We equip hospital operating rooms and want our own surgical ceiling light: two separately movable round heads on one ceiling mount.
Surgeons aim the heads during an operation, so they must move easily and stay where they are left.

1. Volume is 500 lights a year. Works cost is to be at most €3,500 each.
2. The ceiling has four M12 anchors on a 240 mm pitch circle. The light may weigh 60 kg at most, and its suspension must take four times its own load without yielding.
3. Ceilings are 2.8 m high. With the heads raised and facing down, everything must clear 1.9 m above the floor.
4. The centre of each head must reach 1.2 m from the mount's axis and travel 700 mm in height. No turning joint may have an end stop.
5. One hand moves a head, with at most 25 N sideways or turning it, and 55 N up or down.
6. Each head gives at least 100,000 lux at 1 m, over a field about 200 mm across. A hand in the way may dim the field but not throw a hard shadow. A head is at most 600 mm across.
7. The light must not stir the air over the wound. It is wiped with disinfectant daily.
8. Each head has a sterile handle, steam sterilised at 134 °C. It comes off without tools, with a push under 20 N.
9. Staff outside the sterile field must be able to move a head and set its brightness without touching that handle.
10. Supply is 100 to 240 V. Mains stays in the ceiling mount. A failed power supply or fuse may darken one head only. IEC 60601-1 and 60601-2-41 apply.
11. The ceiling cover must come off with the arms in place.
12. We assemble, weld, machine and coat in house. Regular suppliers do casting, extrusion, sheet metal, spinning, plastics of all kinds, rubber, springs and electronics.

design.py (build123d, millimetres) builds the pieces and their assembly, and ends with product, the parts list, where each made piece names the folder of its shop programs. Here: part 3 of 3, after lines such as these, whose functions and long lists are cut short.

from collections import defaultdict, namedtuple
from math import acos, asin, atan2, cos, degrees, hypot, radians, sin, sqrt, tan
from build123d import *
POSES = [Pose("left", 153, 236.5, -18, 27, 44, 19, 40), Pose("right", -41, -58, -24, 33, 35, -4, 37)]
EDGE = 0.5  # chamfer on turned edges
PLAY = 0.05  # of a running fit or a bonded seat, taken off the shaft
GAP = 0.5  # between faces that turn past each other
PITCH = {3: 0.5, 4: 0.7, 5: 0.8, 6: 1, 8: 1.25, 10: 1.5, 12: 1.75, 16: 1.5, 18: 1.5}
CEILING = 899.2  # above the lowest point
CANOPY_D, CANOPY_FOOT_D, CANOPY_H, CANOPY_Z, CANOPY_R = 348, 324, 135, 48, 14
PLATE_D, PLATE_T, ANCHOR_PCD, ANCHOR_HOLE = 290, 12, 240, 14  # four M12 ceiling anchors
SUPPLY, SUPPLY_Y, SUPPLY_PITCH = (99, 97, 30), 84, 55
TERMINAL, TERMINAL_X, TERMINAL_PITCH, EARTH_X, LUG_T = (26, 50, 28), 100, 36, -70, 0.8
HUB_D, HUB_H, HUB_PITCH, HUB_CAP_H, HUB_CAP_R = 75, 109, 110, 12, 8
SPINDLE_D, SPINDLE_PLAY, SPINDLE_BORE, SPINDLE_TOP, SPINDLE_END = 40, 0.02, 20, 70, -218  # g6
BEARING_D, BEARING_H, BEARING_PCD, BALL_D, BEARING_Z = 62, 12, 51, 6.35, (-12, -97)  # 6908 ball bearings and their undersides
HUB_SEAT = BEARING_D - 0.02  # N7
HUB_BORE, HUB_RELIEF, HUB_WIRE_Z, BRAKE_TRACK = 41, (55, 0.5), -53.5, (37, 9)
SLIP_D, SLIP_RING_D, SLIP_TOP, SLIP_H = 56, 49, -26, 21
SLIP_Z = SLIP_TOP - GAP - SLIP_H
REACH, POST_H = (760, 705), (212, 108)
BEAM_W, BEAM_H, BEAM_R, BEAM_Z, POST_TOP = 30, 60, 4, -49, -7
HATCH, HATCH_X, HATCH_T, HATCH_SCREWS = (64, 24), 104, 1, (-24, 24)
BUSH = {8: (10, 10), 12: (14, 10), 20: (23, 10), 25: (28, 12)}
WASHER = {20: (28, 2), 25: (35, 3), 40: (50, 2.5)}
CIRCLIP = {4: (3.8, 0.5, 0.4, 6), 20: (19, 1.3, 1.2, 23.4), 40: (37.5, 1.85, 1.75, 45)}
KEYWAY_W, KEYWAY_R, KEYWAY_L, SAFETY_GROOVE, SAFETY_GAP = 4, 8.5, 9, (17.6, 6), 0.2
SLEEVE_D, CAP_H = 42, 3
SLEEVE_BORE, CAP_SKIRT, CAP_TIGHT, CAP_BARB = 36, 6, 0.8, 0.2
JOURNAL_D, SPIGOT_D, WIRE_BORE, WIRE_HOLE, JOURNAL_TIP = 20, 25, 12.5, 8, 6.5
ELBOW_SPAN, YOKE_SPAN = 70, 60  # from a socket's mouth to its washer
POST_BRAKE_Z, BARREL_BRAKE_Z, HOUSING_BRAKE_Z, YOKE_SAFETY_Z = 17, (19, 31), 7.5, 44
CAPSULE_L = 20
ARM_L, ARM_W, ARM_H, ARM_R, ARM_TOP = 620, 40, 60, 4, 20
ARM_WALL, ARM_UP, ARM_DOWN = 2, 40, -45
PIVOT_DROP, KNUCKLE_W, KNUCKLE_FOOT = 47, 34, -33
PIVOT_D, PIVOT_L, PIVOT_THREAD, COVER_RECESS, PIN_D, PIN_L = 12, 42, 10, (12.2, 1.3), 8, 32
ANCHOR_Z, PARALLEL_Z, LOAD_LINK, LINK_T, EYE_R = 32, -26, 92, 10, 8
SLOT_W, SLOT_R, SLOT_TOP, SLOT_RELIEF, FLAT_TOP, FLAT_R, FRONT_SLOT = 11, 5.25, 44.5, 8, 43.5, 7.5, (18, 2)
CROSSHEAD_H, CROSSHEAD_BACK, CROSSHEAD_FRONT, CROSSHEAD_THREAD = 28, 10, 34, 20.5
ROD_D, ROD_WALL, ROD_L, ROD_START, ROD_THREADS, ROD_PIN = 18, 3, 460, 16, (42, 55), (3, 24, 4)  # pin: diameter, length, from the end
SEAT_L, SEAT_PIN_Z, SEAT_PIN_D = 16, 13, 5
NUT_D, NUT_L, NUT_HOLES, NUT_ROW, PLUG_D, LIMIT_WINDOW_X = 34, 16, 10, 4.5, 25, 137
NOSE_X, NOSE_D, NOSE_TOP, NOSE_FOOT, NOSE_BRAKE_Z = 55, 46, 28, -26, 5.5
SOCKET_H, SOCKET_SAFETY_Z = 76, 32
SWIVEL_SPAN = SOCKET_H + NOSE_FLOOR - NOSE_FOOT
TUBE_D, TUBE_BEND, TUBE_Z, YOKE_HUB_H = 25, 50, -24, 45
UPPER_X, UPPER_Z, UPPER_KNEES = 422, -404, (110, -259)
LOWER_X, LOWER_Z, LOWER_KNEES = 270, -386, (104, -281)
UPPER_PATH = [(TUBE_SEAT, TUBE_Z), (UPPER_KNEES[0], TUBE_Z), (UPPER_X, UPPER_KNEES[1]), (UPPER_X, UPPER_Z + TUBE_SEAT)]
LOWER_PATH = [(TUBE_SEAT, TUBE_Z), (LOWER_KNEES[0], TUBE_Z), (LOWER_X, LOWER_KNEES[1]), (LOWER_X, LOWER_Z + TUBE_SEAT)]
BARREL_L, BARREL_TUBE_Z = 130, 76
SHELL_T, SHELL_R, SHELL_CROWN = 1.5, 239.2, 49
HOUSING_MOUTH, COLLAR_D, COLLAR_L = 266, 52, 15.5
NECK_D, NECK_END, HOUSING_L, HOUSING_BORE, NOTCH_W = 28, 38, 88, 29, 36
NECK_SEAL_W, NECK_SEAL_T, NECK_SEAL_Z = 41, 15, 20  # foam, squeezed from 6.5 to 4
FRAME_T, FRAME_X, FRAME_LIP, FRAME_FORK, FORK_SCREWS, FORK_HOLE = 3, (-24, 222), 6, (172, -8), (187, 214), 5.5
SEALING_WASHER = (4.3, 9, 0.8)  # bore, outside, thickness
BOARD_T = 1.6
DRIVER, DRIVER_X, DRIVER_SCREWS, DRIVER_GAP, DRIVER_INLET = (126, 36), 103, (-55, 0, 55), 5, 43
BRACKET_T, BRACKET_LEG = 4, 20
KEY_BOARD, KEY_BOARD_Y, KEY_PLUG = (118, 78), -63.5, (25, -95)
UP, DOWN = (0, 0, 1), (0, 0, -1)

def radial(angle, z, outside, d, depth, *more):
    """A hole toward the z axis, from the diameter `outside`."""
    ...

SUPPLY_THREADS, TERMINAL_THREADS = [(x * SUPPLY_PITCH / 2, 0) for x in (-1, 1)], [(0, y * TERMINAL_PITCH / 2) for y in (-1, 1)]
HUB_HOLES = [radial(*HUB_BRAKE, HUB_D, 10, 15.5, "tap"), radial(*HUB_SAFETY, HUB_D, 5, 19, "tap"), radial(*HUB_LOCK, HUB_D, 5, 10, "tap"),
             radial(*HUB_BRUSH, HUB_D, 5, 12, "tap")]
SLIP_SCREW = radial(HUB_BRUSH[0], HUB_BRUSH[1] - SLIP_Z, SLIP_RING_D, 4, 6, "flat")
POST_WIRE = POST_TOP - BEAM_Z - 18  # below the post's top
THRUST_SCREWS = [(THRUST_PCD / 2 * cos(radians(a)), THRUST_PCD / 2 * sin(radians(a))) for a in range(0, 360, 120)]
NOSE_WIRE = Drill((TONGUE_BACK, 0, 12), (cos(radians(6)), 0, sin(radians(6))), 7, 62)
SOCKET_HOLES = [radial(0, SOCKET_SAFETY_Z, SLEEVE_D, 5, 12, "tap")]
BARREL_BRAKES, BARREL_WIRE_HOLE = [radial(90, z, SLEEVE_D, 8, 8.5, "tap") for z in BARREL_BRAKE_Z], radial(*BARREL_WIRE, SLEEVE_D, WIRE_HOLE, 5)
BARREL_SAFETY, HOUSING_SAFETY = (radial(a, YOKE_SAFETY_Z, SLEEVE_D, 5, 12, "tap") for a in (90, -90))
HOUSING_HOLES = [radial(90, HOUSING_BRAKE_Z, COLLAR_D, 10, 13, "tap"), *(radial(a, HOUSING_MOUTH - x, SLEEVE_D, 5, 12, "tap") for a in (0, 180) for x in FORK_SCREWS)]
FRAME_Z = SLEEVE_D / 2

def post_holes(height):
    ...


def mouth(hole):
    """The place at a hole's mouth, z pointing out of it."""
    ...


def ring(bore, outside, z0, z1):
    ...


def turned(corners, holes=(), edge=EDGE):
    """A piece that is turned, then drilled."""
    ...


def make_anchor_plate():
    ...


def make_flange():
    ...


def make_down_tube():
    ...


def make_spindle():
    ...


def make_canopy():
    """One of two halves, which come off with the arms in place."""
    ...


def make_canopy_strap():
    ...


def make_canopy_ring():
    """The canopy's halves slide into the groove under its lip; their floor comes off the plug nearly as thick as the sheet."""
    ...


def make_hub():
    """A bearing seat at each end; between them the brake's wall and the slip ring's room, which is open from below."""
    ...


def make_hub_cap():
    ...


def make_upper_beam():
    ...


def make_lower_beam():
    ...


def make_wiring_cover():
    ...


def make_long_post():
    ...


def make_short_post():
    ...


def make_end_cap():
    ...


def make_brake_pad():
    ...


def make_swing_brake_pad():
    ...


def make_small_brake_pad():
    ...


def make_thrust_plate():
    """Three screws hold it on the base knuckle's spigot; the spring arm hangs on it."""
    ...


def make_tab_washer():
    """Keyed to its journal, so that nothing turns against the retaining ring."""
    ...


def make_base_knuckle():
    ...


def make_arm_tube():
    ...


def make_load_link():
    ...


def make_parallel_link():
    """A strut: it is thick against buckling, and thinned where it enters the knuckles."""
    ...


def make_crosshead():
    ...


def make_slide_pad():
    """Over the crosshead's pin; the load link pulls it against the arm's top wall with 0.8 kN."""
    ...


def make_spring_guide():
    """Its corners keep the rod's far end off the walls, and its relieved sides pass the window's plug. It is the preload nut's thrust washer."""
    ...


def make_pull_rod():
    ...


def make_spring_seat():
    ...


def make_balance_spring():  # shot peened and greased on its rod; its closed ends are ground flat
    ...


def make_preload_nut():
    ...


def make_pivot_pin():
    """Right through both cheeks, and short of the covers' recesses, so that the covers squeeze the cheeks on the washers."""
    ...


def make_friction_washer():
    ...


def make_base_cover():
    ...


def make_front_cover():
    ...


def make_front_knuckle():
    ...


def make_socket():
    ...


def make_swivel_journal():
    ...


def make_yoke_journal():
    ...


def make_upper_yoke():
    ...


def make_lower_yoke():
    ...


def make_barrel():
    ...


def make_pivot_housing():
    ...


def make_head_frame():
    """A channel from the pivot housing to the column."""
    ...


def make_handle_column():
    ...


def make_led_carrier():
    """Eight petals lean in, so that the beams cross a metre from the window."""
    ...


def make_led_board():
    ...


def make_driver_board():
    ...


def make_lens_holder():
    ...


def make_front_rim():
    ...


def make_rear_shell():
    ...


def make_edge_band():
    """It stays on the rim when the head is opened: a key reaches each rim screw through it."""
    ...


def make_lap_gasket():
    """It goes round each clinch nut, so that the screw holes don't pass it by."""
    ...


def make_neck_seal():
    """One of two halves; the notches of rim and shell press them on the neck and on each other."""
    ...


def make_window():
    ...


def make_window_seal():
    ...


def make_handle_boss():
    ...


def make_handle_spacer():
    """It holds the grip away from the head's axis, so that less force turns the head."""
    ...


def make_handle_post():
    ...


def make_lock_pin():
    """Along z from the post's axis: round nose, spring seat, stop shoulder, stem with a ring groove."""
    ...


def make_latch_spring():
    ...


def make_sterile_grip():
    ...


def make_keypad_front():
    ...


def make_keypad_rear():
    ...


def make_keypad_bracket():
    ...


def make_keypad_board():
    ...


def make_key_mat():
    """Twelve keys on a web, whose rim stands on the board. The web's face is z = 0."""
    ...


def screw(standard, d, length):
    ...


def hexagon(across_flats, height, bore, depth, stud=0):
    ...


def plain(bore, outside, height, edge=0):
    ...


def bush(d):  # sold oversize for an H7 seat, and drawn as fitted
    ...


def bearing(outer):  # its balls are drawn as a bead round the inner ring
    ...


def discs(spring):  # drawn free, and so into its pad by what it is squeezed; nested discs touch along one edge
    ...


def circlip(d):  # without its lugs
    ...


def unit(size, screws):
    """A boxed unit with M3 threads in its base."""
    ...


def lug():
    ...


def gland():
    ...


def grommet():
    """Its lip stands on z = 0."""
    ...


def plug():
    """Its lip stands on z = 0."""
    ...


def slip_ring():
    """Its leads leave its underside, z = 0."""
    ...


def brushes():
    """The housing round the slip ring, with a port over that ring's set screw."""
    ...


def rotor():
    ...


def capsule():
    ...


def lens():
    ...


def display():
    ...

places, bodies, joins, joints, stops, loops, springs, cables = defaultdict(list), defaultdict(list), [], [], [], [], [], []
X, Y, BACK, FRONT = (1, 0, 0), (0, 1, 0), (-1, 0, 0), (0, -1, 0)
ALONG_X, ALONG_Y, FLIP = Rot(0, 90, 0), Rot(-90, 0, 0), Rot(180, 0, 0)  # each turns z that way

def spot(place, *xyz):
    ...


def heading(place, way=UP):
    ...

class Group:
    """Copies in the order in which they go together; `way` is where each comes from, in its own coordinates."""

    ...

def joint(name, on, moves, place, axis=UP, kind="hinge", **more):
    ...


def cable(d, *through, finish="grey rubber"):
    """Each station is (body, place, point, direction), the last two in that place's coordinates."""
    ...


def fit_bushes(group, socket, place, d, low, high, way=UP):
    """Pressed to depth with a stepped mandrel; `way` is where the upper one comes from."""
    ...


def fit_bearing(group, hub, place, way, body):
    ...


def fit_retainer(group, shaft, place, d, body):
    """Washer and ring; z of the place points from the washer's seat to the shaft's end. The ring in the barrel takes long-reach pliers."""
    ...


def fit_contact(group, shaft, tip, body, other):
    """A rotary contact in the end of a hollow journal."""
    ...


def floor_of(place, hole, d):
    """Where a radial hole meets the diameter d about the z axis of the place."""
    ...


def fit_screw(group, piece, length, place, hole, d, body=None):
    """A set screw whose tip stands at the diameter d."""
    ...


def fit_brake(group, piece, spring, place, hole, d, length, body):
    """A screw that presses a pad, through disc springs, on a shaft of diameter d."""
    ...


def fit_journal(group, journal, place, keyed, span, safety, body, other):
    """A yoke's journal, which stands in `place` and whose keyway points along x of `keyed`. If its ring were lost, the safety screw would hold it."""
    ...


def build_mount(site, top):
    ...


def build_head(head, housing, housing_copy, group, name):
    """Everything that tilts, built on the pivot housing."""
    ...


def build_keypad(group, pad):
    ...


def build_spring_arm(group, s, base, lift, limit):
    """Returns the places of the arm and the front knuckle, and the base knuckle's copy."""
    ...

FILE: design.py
def build_lamp(site, top, k):
    pose = POSES[k]
    s = pose.side
    hub = top * Pos(0, 0, -k * HUB_PITCH) * Rot(0, 0, pose.swing)
    post = hub * Pos(REACH[k], 0, POST_TOP - POST_H[k])
    base = post * Rot(0, 0, pose.elbow - pose.swing) * Pos(0, 0, -PIVOT_DROP)

    # swing arm: a MIG weldment, bored after welding, with its bushes and upper bearing
    swing = Group(f"{s} swing arm", f"{s} swing arm")
    beam = swing.put(("Upper beam", "Lower beam")[k], hub * Pos(0, 0, BEAM_Z))
    hub_copy = swing.put("Hub", hub, BACK, weld=beam)
    post_copy = swing.put(("Long post", "Short post")[k], post, X, weld=beam)
    fit_bushes(swing, post_copy, post, SPIGOT_D, 0, ELBOW_SPAN, DOWN)
    swing.put("Grommet", post * mouth(post_holes(POST_H[k])[2]) * Pos(0, 0, (SLEEVE_BORE - SLEEVE_D) / 2 - 0.7) * FLIP, press=post_copy)
    swing.steps[-1] = {"put": swing.steps[-1]["put"], "path": [heading(post, (10, 0, 0)), heading(post, (0, 0, 50))]}
    fit_bearing(swing, hub_copy, hub * Pos(0, 0, BEARING_Z[0]), UP, swing.body)
    beam_side = hub * Pos(HATCH_X, -BEAM_W / 2, BEAM_Z) * Rot(90, 0, 0)
    swing.put("Wiring cover", beam_side)
    for x in HATCH_SCREWS:
        swing.put("Wiring cover screw", beam_side * Pos(x, 0, HATCH_T))
    site.take(swing, hub, DOWN, 250)

    # the arm hangs on its safety screw while the slip ring goes in and is wired from below; the lower bearing then shuts the hub
    fit_screw(site, "Hub safety screw", 16, hub, HUB_HOLES[1], BRAKE_TRACK[0] + 2 * SAFETY_GAP, swing.body)
    slip = hub * Pos(0, 0, SLIP_Z)
    site.put("Slip ring brushes", slip, DOWN, 200, swing.body)
    site.put("Slip ring", slip, beside=True)
    fit_screw(site, "Slip ring screw", 4, slip, SLIP_SCREW, SPINDLE_D - SPINDLE_PLAY)  # tightened through the brush screw's hole
    fit_screw(site, "Brush screw", 12, hub, HUB_HOLES[3], SLIP_RING_D + 2, swing.body)  # its tip stands in the housing's port and takes it round
    fit_bearing(site, hub_copy, hub * Pos(0, 0, BEARING_Z[1]), DOWN, swing.body)
    fit_retainer(site, "Spindle-1", hub * Pos(0, 0, BEARING_Z[1]) * FLIP, SPINDLE_D, "mount")
    swing_pad = fit_brake(site, "Swing brake pad", "Swing brake spring", hub, HUB_HOLES[0], BRAKE_TRACK[0], 8, swing.body)
    if k:
        site.put("Hub cap", hub * Pos(0, 0, -HUB_H), DOWN, body=swing.body)
    fit_screw(site, "Lock screw", 6, hub, HUB_HOLES[2], HUB_SEAT - PLAY, swing.body)  # it holds the cap; in the upper hub it shuts the hole

    # spring arm
    boom, spigot = Group(f"{s} spring arm", f"{s} arm"), base * Pos(0, 0, PIVOT_DROP + ELBOW_SPAN)
    arm, front, knuckle = build_spring_arm(boom, s, base, pose.lift, pose.limit)
    site.take(boom, post, DOWN, 400)
    fit_contact(site, knuckle, spigot, f"{s} knuckle", swing.body)
    site.put("Thrust plate", spigot, UP, 160, f"{s} knuckle")
    for at in THRUST_SCREWS:
        site.put("Thrust screw", spigot * Pos(*at, WASHER[SPIGOT_D][1]), UP, 160, f"{s} knuckle")
    elbow_pads = [fit_brake(site, "Small brake pad", "Small brake spring", post, hole, SPIGOT_D - PLAY, 5, swing.body) for hole in post_holes(POST_H[k])[:2]]
    site.put("White cap", post * Pos(0, 0, POST_H[k] - CAP_H), body=swing.body, press=post_copy)

    # lower yoke, TIG welded, with the head
    socket = front * Pos(NOSE_X, 0, NOSE_FOOT - SOCKET_H)
    yoke = socket * Rot(0, 0, pose.swivel - pose.elbow) * Pos(0, 0, -GAP)
    barrel = yoke * Pos(UPPER_X - BARREL_TUBE_Z, 0, UPPER_Z) * ALONG_X
    bow = barrel * Rot(0, 0, pose.roll) * Pos(0, 0, -GAP)
    trunnion = bow * Pos(LOWER_X + TUBE_Z, 0, LOWER_Z) * Rot(0, -90, 0)
    housing = trunnion * Rot(0, 0, pose.tilt) * Pos(0, 0, GAP)
    head = housing * Plane((0, 0, HOUSING_MOUTH), x_dir=DOWN, z_dir=Y).location
    lower = Group(f"{s} lower yoke", f"{s} lower yoke")
    tube = lower.put("Lower yoke", bow)
    roll_journal, tilt_journal = (lower.put("Yoke journal", place, BACK, weld=tube) for place in (bow, trunnion))
    pivot = Group(f"{s} pivot", f"{s} head")
    housing_copy = pivot.put("Pivot housing", housing)
    for angle in (0, 180):
        pivot.put("Neck seal", housing * Pos(0, 0, NECK_SEAL_Z) * Rot(0, 0, angle), Y, 30, glue=housing_copy)
    fit_bushes(pivot, housing_copy, housing, JOURNAL_D, 2 * HOUSING_BRAKE_Z, YOKE_SPAN)
    lower.take(pivot, housing, UP, 90)
    fit_journal(lower, tilt_journal, housing, trunnion, YOKE_SPAN, HOUSING_SAFETY, lower.body, pivot.body)
    tilt_pad = fit_brake(lower, "Brake pad", "Tilt brake spring", housing, HOUSING_HOLES[0], JOURNAL_D - PLAY, 8, pivot.body)
    driver = build_head(head, housing, housing_copy, lower, pivot.body)
    for cap, place, journal in (("Black cap", bow, roll_journal), ("White cap", trunnion, tilt_journal)):
        lower.put(cap, place * Pos(0, 0, -YOKE_HUB_H) * FLIP, press=journal)

    # upper yoke, TIG welded, with the keypad
    upper, pad = Group(f"{s} upper yoke", f"{s} upper yoke"), barrel * Plane((0, 0, BARREL_L / 2), x_dir=UP, z_dir=FRONT).location
    tube = upper.put("Upper yoke", yoke)
    swivel_journal = upper.put("Swivel journal", yoke, BACK, weld=tube)
    barrel_copy = upper.put("Barrel", barrel, X, weld=tube)
    upper.put("Keypad bracket", pad * Pos(0, 0, -BRACKET_T / 2), FRONT, weld=barrel_copy)
    fit_bushes(upper, barrel_copy, barrel, JOURNAL_D, 0, YOKE_SPAN, DOWN)
    upper.put("Grommet", barrel * mouth(BARREL_WIRE_HOLE), travel=20, press=barrel_copy)
    build_keypad(upper, pad)
    upper.take(lower, barrel, DOWN, 90)
    fit_journal(upper, roll_journal, barrel, bow, YOKE_SPAN, BARREL_SAFETY, lower.body, upper.body)
    roll_pads = [fit_brake(upper, "Small brake pad", "Roll brake spring", barrel, hole, JOURNAL_D - PLAY, 5, upper.body) for hole in BARREL_BRAKES]
    upper.put("Black cap", barrel * Pos(0, 0, BARREL_L), press=barrel_copy)
    upper.put("Black cap", yoke * Pos(0, 0, -YOKE_HUB_H) * FLIP, press=swivel_journal)
    site.take(upper, socket, DOWN, 200)
    fit_journal(site, swivel_journal, socket, yoke, SWIVEL_SPAN, SOCKET_HOLES[0], upper.body, f"{s} nose")
    nose = front * Pos(NOSE_X, 0, 0)
    swivel_pad = fit_brake(site, "Brake pad", "Brake spring", nose, radial(0, NOSE_BRAKE_Z, NOSE_D, 10, 0), JOURNAL_D - PLAY, 8, f"{s} nose")
    site.put("Black cap", nose * Pos(0, 0, NOSE_TOP), body=f"{s} nose", press=f"Front knuckle-{k + 1}")

    # the five braked joints turn without a stop; the arms pass each other with the lower lamp folded in, and in some poses the lamps meet
    left, right = POSES
    passing = {"left lift": -left.lift, "right lift": ARM_DOWN + 5 - right.lift, "right elbow": 180 + right.swing - right.elbow}
    joint(f"{s} swing", "mount", swing.body, hub, after=passing, holds_by=[swing_pad, "Spindle-1"])
    joint(f"{s} elbow", swing.body, f"{s} knuckle", post, after={f"{s} lift": -pose.lift - 10}, holds_by=[elbow_pads[0], knuckle])
    joint(f"{s} swivel", f"{s} nose", upper.body, socket, holds_by=[swivel_pad, swivel_journal])
    joint(f"{s} roll", upper.body, lower.body, barrel, holds_by=[roll_pads[0], roll_journal])
    joint(f"{s} tilt", lower.body, pivot.body, housing, holds_by=[tilt_pad, tilt_journal])

    # the arms carry safety extra-low voltage only: four cores (24 V, return, RS485 pair) from contact to contact, drawn as one
    def tip(span):
        return (0, 0, span + JOURNAL_TIP + 4)

    def root(span):
        return (0, 0, span + JOURNAL_TIP - CAPSULE_L)

    def through(body, place, path):
        """Along a yoke's tube."""
        with BuildLine(Plane.XZ) as line:
            FilletPolyline(*path, radius=TUBE_BEND)
        return [(body, place, tuple(edge @ t), tuple(edge % t)) for edge in line.wire().order_edges() for t in (0.1, 0.9) if edge.geom_type == GeomType.LINE]

    wire_z = POST_H[k] - POST_WIRE
    cable(3, (swing.body, hub, (SLIP_D / 2 - 1.8, 0, SLIP_Z), DOWN), (swing.body, hub, (SLIP_D / 2 + 3, 0, HUB_WIRE_Z), X), (swing.body, hub, (80, 0, HUB_WIRE_Z), X),
          (swing.body, post, (-30, 0, wire_z), X), (swing.body, post, (-14, 0, wire_z), X), (swing.body, post, tip(ELBOW_SPAN - JOURNAL_TIP), DOWN))
    cable(4, (f"{s} knuckle", post, root(ELBOW_SPAN - JOURNAL_TIP), DOWN), (f"{s} knuckle", base, (-2, 0, SLOT_TOP + 6), DOWN), (f"{s} knuckle", base, (-14, 0, ANCHOR_Z), DOWN),
          (f"{s} knuckle", base, (-13, 0, -2), DOWN), (f"{s} knuckle", base, (0, 0, -10), X), (f"{s} arm", arm, (26, 0, -8), X), (f"{s} arm", arm, (55, 14, -20), (1, 0, -1)),
          *((f"{s} arm", arm, (x, 14, -30), X) for x in (80, ARM_L - 60)), (f"{s} arm", arm, (ARM_L - 34, 12, -8), UP),
          (f"{s} nose", front, NOSE_WIRE.at, NOSE_WIRE.along), (f"{s} nose", front * mouth(NOSE_WIRE), (0, 0, -NOSE_WIRE.depth), DOWN),
          (f"{s} nose", socket, tip(SWIVEL_SPAN), X))
    cable(4, (upper.body, socket, root(SWIVEL_SPAN), DOWN), (upper.body, yoke, (0, 0, -8), DOWN), *through(upper.body, yoke, UPPER_PATH),
          (upper.body, barrel, (-5, 0, BARREL_TUBE_Z), X), (upper.body, barrel, tip(YOKE_SPAN), DOWN))
    cable(4, (upper.body, barrel, tip(YOKE_SPAN), UP), (upper.body, barrel * mouth(BARREL_WIRE_HOLE), (0, 0, -8), UP), (upper.body, barrel * mouth(BARREL_WIRE_HOLE), (0, 0, 1), UP),
          (upper.body, pad, (KEY_PLUG[0], KEY_PLUG[1] + 15, -9), FRONT), (upper.body, pad, (*KEY_PLUG, -3), UP))
    cable(4, (lower.body, barrel, root(YOKE_SPAN), DOWN), (lower.body, bow, (0, 0, -8), DOWN), *through(lower.body, bow, LOWER_PATH),
          (lower.body, trunnion, (0, 0, -8), UP), (lower.body, housing, root(YOKE_SPAN), UP))
    cable(4, (pivot.body, housing, tip(YOKE_SPAN), UP), (pivot.body, housing, (0, 0, HOUSING_L + 5), UP), (pivot.body, driver, (DRIVER_INLET, 0, BOARD_T + 6), DOWN))


def build():
    site, top = Group("site", "mount"), Pos(0, 0, CEILING - CANOPY_Z - CANOPY_H)
    build_mount(site, top)
    for k in range(len(POSES)):
        build_lamp(site, top, k)
    return site.steps


def copies(piece, shape):
    return [place * shape for place in places[piece]]


if __name__ == "__main__":
    order = build()
    assembly = Compound(children=[
        *copies("Anchor plate", make_anchor_plate()),  # Anchor plate
        *copies("Flange", make_flange()),  # Flange
        *copies("Down tube", make_down_tube()),  # Down tube
        *copies("Spindle", make_spindle()),  # Spindle
        *copies("Canopy", make_canopy()),  # Canopy
        *copies("Canopy strap", make_canopy_strap()),  # Canopy strap
        *copies("Canopy ring", make_canopy_ring()),  # Canopy ring
        *copies("Hub", make_hub()),  # Hub
        *copies("Hub cap", make_hub_cap()),  # Hub cap
        *copies("Upper beam", make_upper_beam()),  # Upper beam
        *copies("Lower beam", make_lower_beam()),  # Lower beam
        *copies("Wiring cover", make_wiring_cover()),  # Wiring cover
        *copies("Long post", make_long_post()),  # Long post
        *copies("Short post", make_short_post()),  # Short post
        *copies("Brake pad", make_brake_pad()),  # Brake pad
        *copies("Swing brake pad", make_swing_brake_pad()),  # Swing brake pad
        *copies("Small brake pad", make_small_brake_pad()),  # Small brake pad
        *copies("Thrust plate", make_thrust_plate()),  # Thrust plate
        *copies("Tab washer", make_tab_washer()),  # Tab washer
        *copies("Base knuckle", make_base_knuckle()),  # Base knuckle
        *copies("Arm tube", make_arm_tube()),  # Arm tube
        *copies("Load link", make_load_link()),  # Load link
        *copies("Parallel link", make_parallel_link()),  # Parallel link
        *copies("Crosshead", make_crosshead()),  # Crosshead
        *copies("Slide pad", make_slide_pad()),  # Slide pad
        *copies("Pull rod", make_pull_rod()),  # Pull rod
        *copies("Spring seat", make_spring_seat()),  # Spring seat
        *copies("Balance spring", make_balance_spring()),  # Balance spring
        *copies("Spring guide", make_spring_guide()),  # Spring guide
        *copies("Preload nut", make_preload_nut()),  # Preload nut
        *copies("Limit nut", make_preload_nut()),  # Limit nut
        *copies("Pivot pin", make_pivot_pin()),  # Pivot pin
        *copies("Friction washer", make_friction_washer()),  # Friction washer
        *copies("Base cover", make_base_cover()),  # Base cover
        *copies("Front cover", make_front_cover()),  # Front cover
        *copies("Front knuckle", make_front_knuckle()),  # Front knuckle
        *copies("Socket", make_socket()),  # Socket
        *copies("Swivel journal", make_swivel_journal()),  # Swivel journal
        *copies("Yoke journal", make_yoke_journal()),  # Yoke journal
        *copies("Upper yoke", make_upper_yoke()),  # Upper yoke
        *copies("Lower yoke", make_lower_yoke()),  # Lower yoke
        *copies("Barrel", make_barrel()),  # Barrel
        *copies("Pivot housing", make_pivot_housing()),  # Pivot housing
        *copies("Head frame", make_head_frame()),  # Head frame
        *copies("Handle column", make_handle_column()),  # Handle column
        *copies("LED carrier", make_led_carrier()),  # LED carrier
        *copies("LED board", make_led_board()),  # LED board
        *copies("Driver board", make_driver_board()),  # Driver board
        *copies("Lens holder", make_lens_holder()),  # Lens holder
        *copies("Front rim", make_front_rim()),  # Front rim
        *copies("Rear shell", make_rear_shell()),  # Rear shell
        *copies("Edge band", make_edge_band()),  # Edge band
        *copies("Lap gasket", make_lap_gasket()),  # Lap gasket
        *copies("Neck seal", make_neck_seal()),  # Neck seal
        *copies("Window", make_window()),  # Window
        *copies("Window seal", make_window_seal()),  # Window seal
        *copies("Handle boss", make_handle_boss()),  # Handle boss
        *copies("Handle spacer", make_handle_spacer()),  # Handle spacer
        *copies("Handle post", make_handle_post()),  # Handle post
        *copies("Lock pin", make_lock_pin()),  # Lock pin
        *copies("Latch spring", make_latch_spring()),  # Latch spring
        *copies("Sterile grip", make_sterile_grip()),  # Sterile grip
        *copies("Keypad front", make_keypad_front()),  # Keypad front
        *copies("Keypad rear", make_keypad_rear()),  # Keypad rear
        *copies("Keypad bracket", make_keypad_bracket()),  # Keypad bracket
        *copies("Keypad board", make_keypad_board()),  # Keypad board
        *copies("Key mat", make_key_mat()),  # Key mat
        *copies("White cap", make_end_cap()),  # White cap
        *copies("Black cap", make_end_cap()),  # Black cap
        *copies("Unit screw", screw("ISO4762", 3, 16)),  # Unit screw
        *copies("Earth screw", screw("ISO4762", 5, 10)),  # Earth screw
        *copies("Earth lug", lug()),  # Earth lug
        *copies("Lock washer", plain(5.3, 10, LUG_T)),  # Lock washer
        *copies("Cable gland", gland()),  # Cable gland
        *copies("Grommet", grommet()),  # Grommet
        *copies("Cross screw", screw("ISO4762", 8, 16)),  # Cross screw
        *copies("Ring screw", screw("ISO4026", 6, 16)),  # Ring screw
        *copies("Canopy screw", screw("ISO7380", 3, 6)),  # Canopy screw
        *copies("Hub safety screw", screw("ISO4026", 5, 16)),  # Hub safety screw
        *copies("Safety screw", screw("ISO4026", 5, 12)),  # Safety screw
        *copies("Brush screw", screw("ISO4026", 5, 12)),  # Brush screw
        *copies("Slip ring screw", screw("ISO4026", 4, 4)),  # Slip ring screw
        *copies("Lock screw", screw("ISO4026", 5, 6)),  # Lock screw
        *copies("Brake screw M8x5", screw("ISO4026", 8, 5)),  # Brake screw M8x5
        *copies("Brake screw M10x8", screw("ISO4026", 10, 8)),  # Brake screw M10x8
        *copies("Brake spring", discs("Brake spring")),  # Brake spring
        *copies("Small brake spring", discs("Small brake spring")),  # Small brake spring
        *copies("Swing brake spring", discs("Swing brake spring")),  # Swing brake spring
        *copies("Roll brake spring", discs("Roll brake spring")),  # Roll brake spring
        *copies("Tilt brake spring", discs("Tilt brake spring")),  # Tilt brake spring
        *copies("Thrust screw", screw("ISO4762", 3, 10)),  # Thrust screw

        *copies("Slide screw", screw("ISO10642", 3, 8)),  # Slide screw
        *copies("Blanking plug", plug()),  # Blanking plug

        *copies("Sealing washer", plain(*SEALING_WASHER)),  # Sealing washer
        *copies("Cover screw", screw("ISO10642", 4, 12)),  # Cover screw
        *copies("Fork screw", screw("ISO7380", 5, 10)),  # Fork screw
        *copies("Carrier screw", screw("ISO4762", 4, 10)),  # Carrier screw
        *copies("Shell screw", screw("ISO7380", 4, 8)),  # Shell screw
        *copies("Board screw", screw("ISO7045", 3, 6)),  # Board screw
        *copies("Wiring cover screw", screw("ISO7045", 3, 4)),  # Wiring cover screw
        *copies("Rim screw", screw("ISO10642", 3, 6)),  # Rim screw
        *copies("Post screw", screw("ISO4762", 8, 90)),  # Post screw
        *copies("Tapping screw", screw("TAPPING", 2.9, 13)),  # Tapping screw
        *copies("Case screw", screw("TAPPING", 2.9, 16)),  # Case screw
        *copies("Stud", turned(ring(0, 12, -120, 0))),  # Stud
        *copies("Nut", hexagon(18, 10.8, 12, 10.8)),  # Nut
        *copies("Shell spacer", hexagon(7, SHELL_CROWN - FRAME_Z - FRAME_T, 4, 10, stud=10)),  # Shell spacer
        *copies("Standoff", plain(3, 4.2, DRIVER_GAP + FRAME_T)),  # Standoff
        *copies("Clinch nut", turned([(1.5, -0.9), (2.1, -0.9), (2.1, 0), (3.15, 0), (3.15, 1.5), (1.5, 1.5)], edge=0)),  # Clinch nut
        *copies("Link pin", plain(0, PIN_D, PIN_L, EDGE)),  # Link pin
        *copies("Seat pin", plain(0, SEAT_PIN_D, ARM_W, EDGE)),  # Seat pin
        *copies("Rod pin", plain(1.8, *ROD_PIN[:2])),  # Rod pin
        *copies("Bush 8", bush(8)),  # Bush 8
        *copies("Bush 12", bush(12)),  # Bush 12
        *copies("Bush 20", bush(20)),  # Bush 20
        *copies("Bush 25", bush(25)),  # Bush 25
        *copies("Bearing", bearing(outer=True)),  # Bearing
        *copies("Bearing inner ring", bearing(outer=False)),  # Bearing inner ring
        *copies("Support washer", plain(SPINDLE_D + 0.1, *WASHER[SPINDLE_D])),  # Support washer
        *copies("Retaining ring 4", circlip(4)),  # Retaining ring 4
        *copies("Retaining ring 20", circlip(20)),  # Retaining ring 20
        *copies("Retaining ring 40", circlip(40)),  # Retaining ring 40
        *copies("Centre seal", Torus(15, 1)),  # Centre seal
        *copies("Lens", lens()),  # Lens
        *copies("Display", display()),  # Display
        *copies("Power supply", unit(SUPPLY, SUPPLY_THREADS)),  # Power supply
        *copies("Fused terminal", unit(TERMINAL, TERMINAL_THREADS)),  # Fused terminal
        *copies("Slip ring", slip_ring()),  # Slip ring
        *copies("Slip ring brushes", brushes()),  # Slip ring brushes
        *copies("Rotary contact", capsule()),  # Rotary contact
        *copies("Contact rotor", rotor()),  # Contact rotor
    ])

    WHITE, WHITE_PLASTIC, ZINC, BLACK = "#f1f2f3 paint", "#f1f2f3 plastic", "zinc steel", "blackened steel"
    STEEL, S355, ALUMINIUM, SHEET = "mild steel S235", "structural steel S355", "aluminium 6061-T6", "aluminium 5052-H32"
    MADE = {
        "Anchor plate": (STEEL, ZINC),
        "Flange": (STEEL, WHITE),
        "Down tube": (STEEL, WHITE),
        "Spindle": ("steel 42CrMo4+QT", ZINC),
        "Canopy": ("ABS V0", WHITE_PLASTIC),
        "Canopy strap": (SHEET, "aluminium"),
        "Canopy ring": (ALUMINIUM, WHITE),
        "Hub": (STEEL, WHITE),
        "Hub cap": (ALUMINIUM, WHITE),
        "Upper beam": (STEEL, WHITE),
        "Lower beam": (STEEL, WHITE),
        "Wiring cover": (SHEET, WHITE),
        "Long post": (STEEL, WHITE),
        "Short post": (STEEL, WHITE),
        "Brake pad": ("brass C360", "brass"),
        "Swing brake pad": ("brass C360", "brass"),
        "Small brake pad": ("brass C360", "brass"),
        "Thrust plate": ("phosphor bronze", "bronze"),
        "Tab washer": ("phosphor bronze", "bronze"),
        "Base knuckle": ("steel C45", WHITE),
        "Arm tube": (ALUMINIUM, WHITE),
        "Load link": (S355, ZINC),
        "Parallel link": (S355, ZINC),
        "Crosshead": ("brass C360", "brass"),
        "Slide pad": ("acetal (POM)", "white plastic"),
        "Pull rod": (STEEL, ZINC),
        "Spring seat": ("brass C360", "brass"),
        "Balance spring": ("spring steel", "blackened steel"),
        "Spring guide": ("acetal (POM)", "white plastic"),
        "Preload nut": ("free-cutting steel 11SMnPb30", ZINC),
        "Pivot pin": ("stainless steel 303", "stainless steel"),
        "Friction washer": ("phosphor bronze", "bronze"),
        "Base cover": (ALUMINIUM, WHITE),
        "Front cover": (ALUMINIUM, WHITE),
        "Front knuckle": (ALUMINIUM, WHITE),
        "Socket": (ALUMINIUM, WHITE),
        "Swivel journal": (S355, WHITE),
        "Yoke journal": (S355, WHITE),
        "Upper yoke": (S355, WHITE),
        "Lower yoke": (S355, WHITE),
        "Barrel": (STEEL, WHITE),
        "Pivot housing": (ALUMINIUM, "black paint"),
        "Head frame": (SHEET, "aluminium"),
        "Handle column": (ALUMINIUM, "aluminium"),
        "LED carrier": (SHEET, "black anodised aluminium"),
        "LED board": ("FR4", "white plastic"),
        "Driver board": ("FR4", "green plastic"),
        "Lens holder": ("PC", "#38383b plastic"),
        "Front rim": ("ABS", WHITE_PLASTIC),
        "Rear shell": (SHEET, WHITE),
        "Edge band": ("rubber EPDM", "#3c3c40 rubber"),
        "Lap gasket": ("foam", "black rubber"),
        "Neck seal": ("foam", "black rubber"),
        "Window": ("PC", "clear"),
        "Window seal": ("rubber EPDM", "black rubber"),
        "Handle boss": (ALUMINIUM, WHITE),
        "Handle spacer": (ALUMINIUM, WHITE),
        "Handle post": ("stainless steel 303", "stainless steel"),
        "Lock pin": ("stainless steel 303", "stainless steel"),
        "Latch spring": ("stainless steel 304", "stainless steel"),
        "Sterile grip": ("PPSU", WHITE_PLASTIC),
        "Keypad front": ("ABS", WHITE_PLASTIC),
        "Keypad rear": ("ABS", WHITE_PLASTIC),
        "Keypad bracket": (S355, WHITE),
        "Keypad board": ("FR4", "green plastic"),
        "Key mat": ("silicone", "#34343c rubber"),
    }

    def thread(male, d, start, end):
        return {"male": male, "d": d, "pitch": PITCH[d], "from": start, "to": end}

    def base_threads(screws):
        return [thread(False, 3, [x, y, 0], [x, y, 8]) for x, y in screws]

    pieces = {name: {"folder": name.lower().replace(" ", "_"), "material": material, "finish": finish} for name, (material, finish) in MADE.items()}
    pieces["Pull rod"]["threads"] = [thread(True, ROD_D, [0, 0, 0], [0, 0, ROD_THREADS[0]]), thread(True, ROD_D, [0, 0, ROD_L], [0, 0, ROD_L - ROD_THREADS[1]])]
    pieces["Crosshead"]["threads"] = [thread(False, ROD_D, [0, 0, CROSSHEAD_FRONT], [0, 0, CROSSHEAD_FRONT - CROSSHEAD_THREAD])]
    pieces["Preload nut"]["threads"] = [thread(False, ROD_D, [0, 0, 0], [0, 0, NUT_L])]
    pieces |= {
        "Limit nut": pieces["Preload nut"],
        "White cap": {"folder": "end_cap", "material": "TPE", "finish": WHITE_PLASTIC},
        "Black cap": {"folder": "end_cap", "material": "TPE", "finish": "black plastic"},
        "Unit screw": {"bought": "ISO4762 M3x16"},
        "Earth screw": {"bought": "ISO4762 M5x10"},
        "Earth lug": {"bought": "ring terminal lug M5, 1.5 mm2", "material": "copper", "finish": "tin"},
        "Lock washer": {"bought": "DIN 6798 serrated lock washer M5", "material": "steel", "finish": ZINC},
        "Cable gland": {"bought": "GLAND M16"},
        "Grommet": {"bought": "cable grommet for a hole of 8", "material": "rubber", "finish": "black rubber"},
        # cross, safety, brush, brake, lock, thrust, slide, cover, fork and post screws have a nylon locking patch
        "Cross screw": {"bought": "ISO4762 M8x16", "finish": BLACK},
        "Ring screw": {"bought": "ISO4026 M6x16", "finish": ZINC},
        "Canopy screw": {"bought": "ISO7380 M3x6", "finish": WHITE},
        "Hub safety screw": {"bought": "ISO4026 M5x16", "finish": ZINC},
        "Safety screw": {"bought": "ISO4026 M5x12", "finish": ZINC},
        "Brush screw": {"bought": "ISO4026 M5x12", "finish": ZINC},
        "Slip ring screw": {"bought": "ISO4026 M4x4"},
        "Lock screw": {"bought": "ISO4026 M5x6", "finish": ZINC},
        **{f"Brake screw {size}": {"bought": f"ISO4026 {size}", "finish": BLACK} for size in ("M8x5", "M10x8")},
        "Brake spring": {"bought": "disc spring stack, 4 of 8 x 3.2 x 0.5 in series", "material": "spring steel", "finish": BLACK, "flexible": True},
        "Small brake spring": {"bought": "disc spring stack, 3 nested pairs of 6 x 3.2 x 0.3", "material": "spring steel", "finish": BLACK, "flexible": True},
        "Swing brake spring": {"bought": "disc spring stack, 3 nests of four 8 x 3.2 x 0.5", "material": "spring steel", "finish": BLACK, "flexible": True},
        "Roll brake spring": {"bought": "disc spring stack, 3 nests of three 6 x 3.2 x 0.3", "material": "spring steel", "finish": BLACK, "flexible": True},
        "Tilt brake spring": {"bought": "disc spring stack, 3 nested pairs of 8 x 3.2 x 0.5", "material": "spring steel", "finish": BLACK, "flexible": True},
        "Thrust screw": {"bought": "ISO4762 M3x10"},
        "Slide screw": {"bought": "ISO10642 M3x8"},
        "Blanking plug": {"bought": "blanking plug for a hole of 25, low profile", "material": "TPE", "finish": WHITE_PLASTIC},
        "Sealing washer": {"bought": "NYLON M4"},
        "Cover screw": {"bought": "ISO10642 M4x12", "finish": WHITE},
        "Fork screw": {"bought": "ISO7380 M5x10"},
        "Carrier screw": {"bought": "ISO4762 M4x10"},
        "Shell screw": {"bought": "ISO7380 M4x8", "finish": WHITE},
        "Board screw": {"bought": "ISO7045 M3x6"},
        "Wiring cover screw": {"bought": "ISO7045 M3x4", "finish": WHITE},
        "Rim screw": {"bought": "ISO10642 M3x6"},
        "Post screw": {"bought": "ISO4762 M8x90"},
        "Tapping screw": {"bought": "TAPPING 2.9x13"},
        "Case screw": {"bought": "TAPPING 2.9x16"},
        "Stud": {"bought": "ROD M12x120"},
        "Nut": {"bought": "ISO4032 M12"},
        "Shell spacer": {"bought": "hexagon spacer M4 x 25, male-female", "material": "brass", "finish": "brass", "threads": [thread(True, 4, [0, 0, 0], [0, 0, -10]), thread(False, 4, [0, 0, 25], [0, 0, 15])]},
        "Standoff": {"bought": "STANDOFF M3x8"},
        "Clinch nut": {"bought": "CLINCH M3"},
        "Link pin": {"bought": "ISO 8734 hardened dowel pin 8 x 32", "material": "bearing steel 100Cr6", "finish": "steel"},
        "Seat pin": {"bought": "ISO2338 5x40", "finish": WHITE},
        "Rod pin": {"bought": "ISO 8752 spring pin 3 x 24", "material": "spring steel", "finish": "steel"},
        **{f"Bush {d}": {"bought": f"ISO 3547 wrapped bush, PTFE-lined, {d} x {outside} x {length}", "material": "bronze", "finish": "bronze"} for d, (outside, length) in BUSH.items()},
        # this type is made for a full-size pin: its bore is 8.04 to 8.11 in an H7 eye
        "Bush 8": {"bought": "ISO 3547 wrapped bush, POM-lined with grease pockets, 8 x 10 x 10", "material": "bronze", "finish": "bronze"},
        **{name: {"bought": "ball bearing 6908-2RS, 40 x 62 x 12", "material": "bearing steel 100Cr6", "finish": "steel", "grams": 55} for name in ("Bearing", "Bearing inner ring")},
        "Support washer": {"bought": "DIN 988 support washer 40 x 50 x 2.5", "material": "steel", "finish": "steel"},
        **{f"Retaining ring {d}": {"bought": f"DIN 471 circlip {d} x {size[2]}", "material": "stainless spring steel", "finish": "stainless steel", "flexible": True} for d, size in CIRCLIP.items()},
        "Centre seal": {"bought": "ORING 28x2", "material": "silicone"},
        "Lens": {"bought": "TIR collimator lens 35 x 23.3, 6 degrees", "material": "PC", "finish": "#fffffa translucent plastic", "grams": 11},
        "Display": {"bought": "TFT display module 2.4 inch, SPI, 5 V 0.2 W", "material": "glass", "finish": "#dfe6f2 plastic", "grams": 22},
        "Power supply": {"bought": "medical power supply 100-240 V to 24 V 75 W, 2 x MOPP, enclosed", "material": "aluminium", "finish": "aluminium", "grams": 300, "threads": base_threads(SUPPLY_THREADS)},
        "Fused terminal": {"bought": "mains terminal block L N PE 250 V with fuse 2 A in the live pole", "material": "PA6", "finish": "grey plastic", "grams": 45, "threads": base_threads(TERMINAL_THREADS)},
        # one enclosed unit, ordered to these sizes and drawn as two sleeves
        **{name: {"bought": "through-bore slip ring 40 x 56, dust-tight, 2 ways 5 A", "material": "PA6", "finish": "black plastic", "grams": 40} for name in ("Slip ring", "Slip ring brushes")},
        **{name: {"bought": "capsule slip ring 12.4 x 20, 6 ways 2 A", "material": "PA6", "finish": "black plastic"} for name in ("Rotary contact", "Contact rotor")},  # two ways each for 24 V and return
    }
    pieces["Slip ring"]["threads"] = [thread(False, SLIP_SCREW.d, SLIP_SCREW.at, spot(floor_of(Pos(), SLIP_SCREW, SPINDLE_D)))]
    product = {
        "name": "Dual-head LED operating light",
        "yearly": 500,
        "pieces": pieces,
        "bodies": bodies,
        "joins": joins,
        "joints": joints,
        "stops": stops,
        "loops": loops,
        "springs": springs,
        "cables": cables,
        "order": order,
        "stands": False,
        "mounted": ["Anchor plate-1"],
        "show": [
            {"light": True, "seconds": 0.5},
            {"move": {"left lift": -45, "right lift": -50, "left roll": 40, "right roll": 50}, "seconds": 2},
            {"move": {"left swing": 25, "right elbow": -30, "left tilt": -20, "right swivel": 35, "right tilt": 20}, "seconds": 2},
            {"move": {f"{pose.side} {name}": 0 for pose in POSES for name in ("swing", "elbow", "lift", "swivel", "roll", "tilt")}, "seconds": 2},
        ],
        "spec": {"volts": 230, "watts": 110, "mates": [["Anchor plate-1", f"PCD {ANCHOR_PCD}"]]},
    }
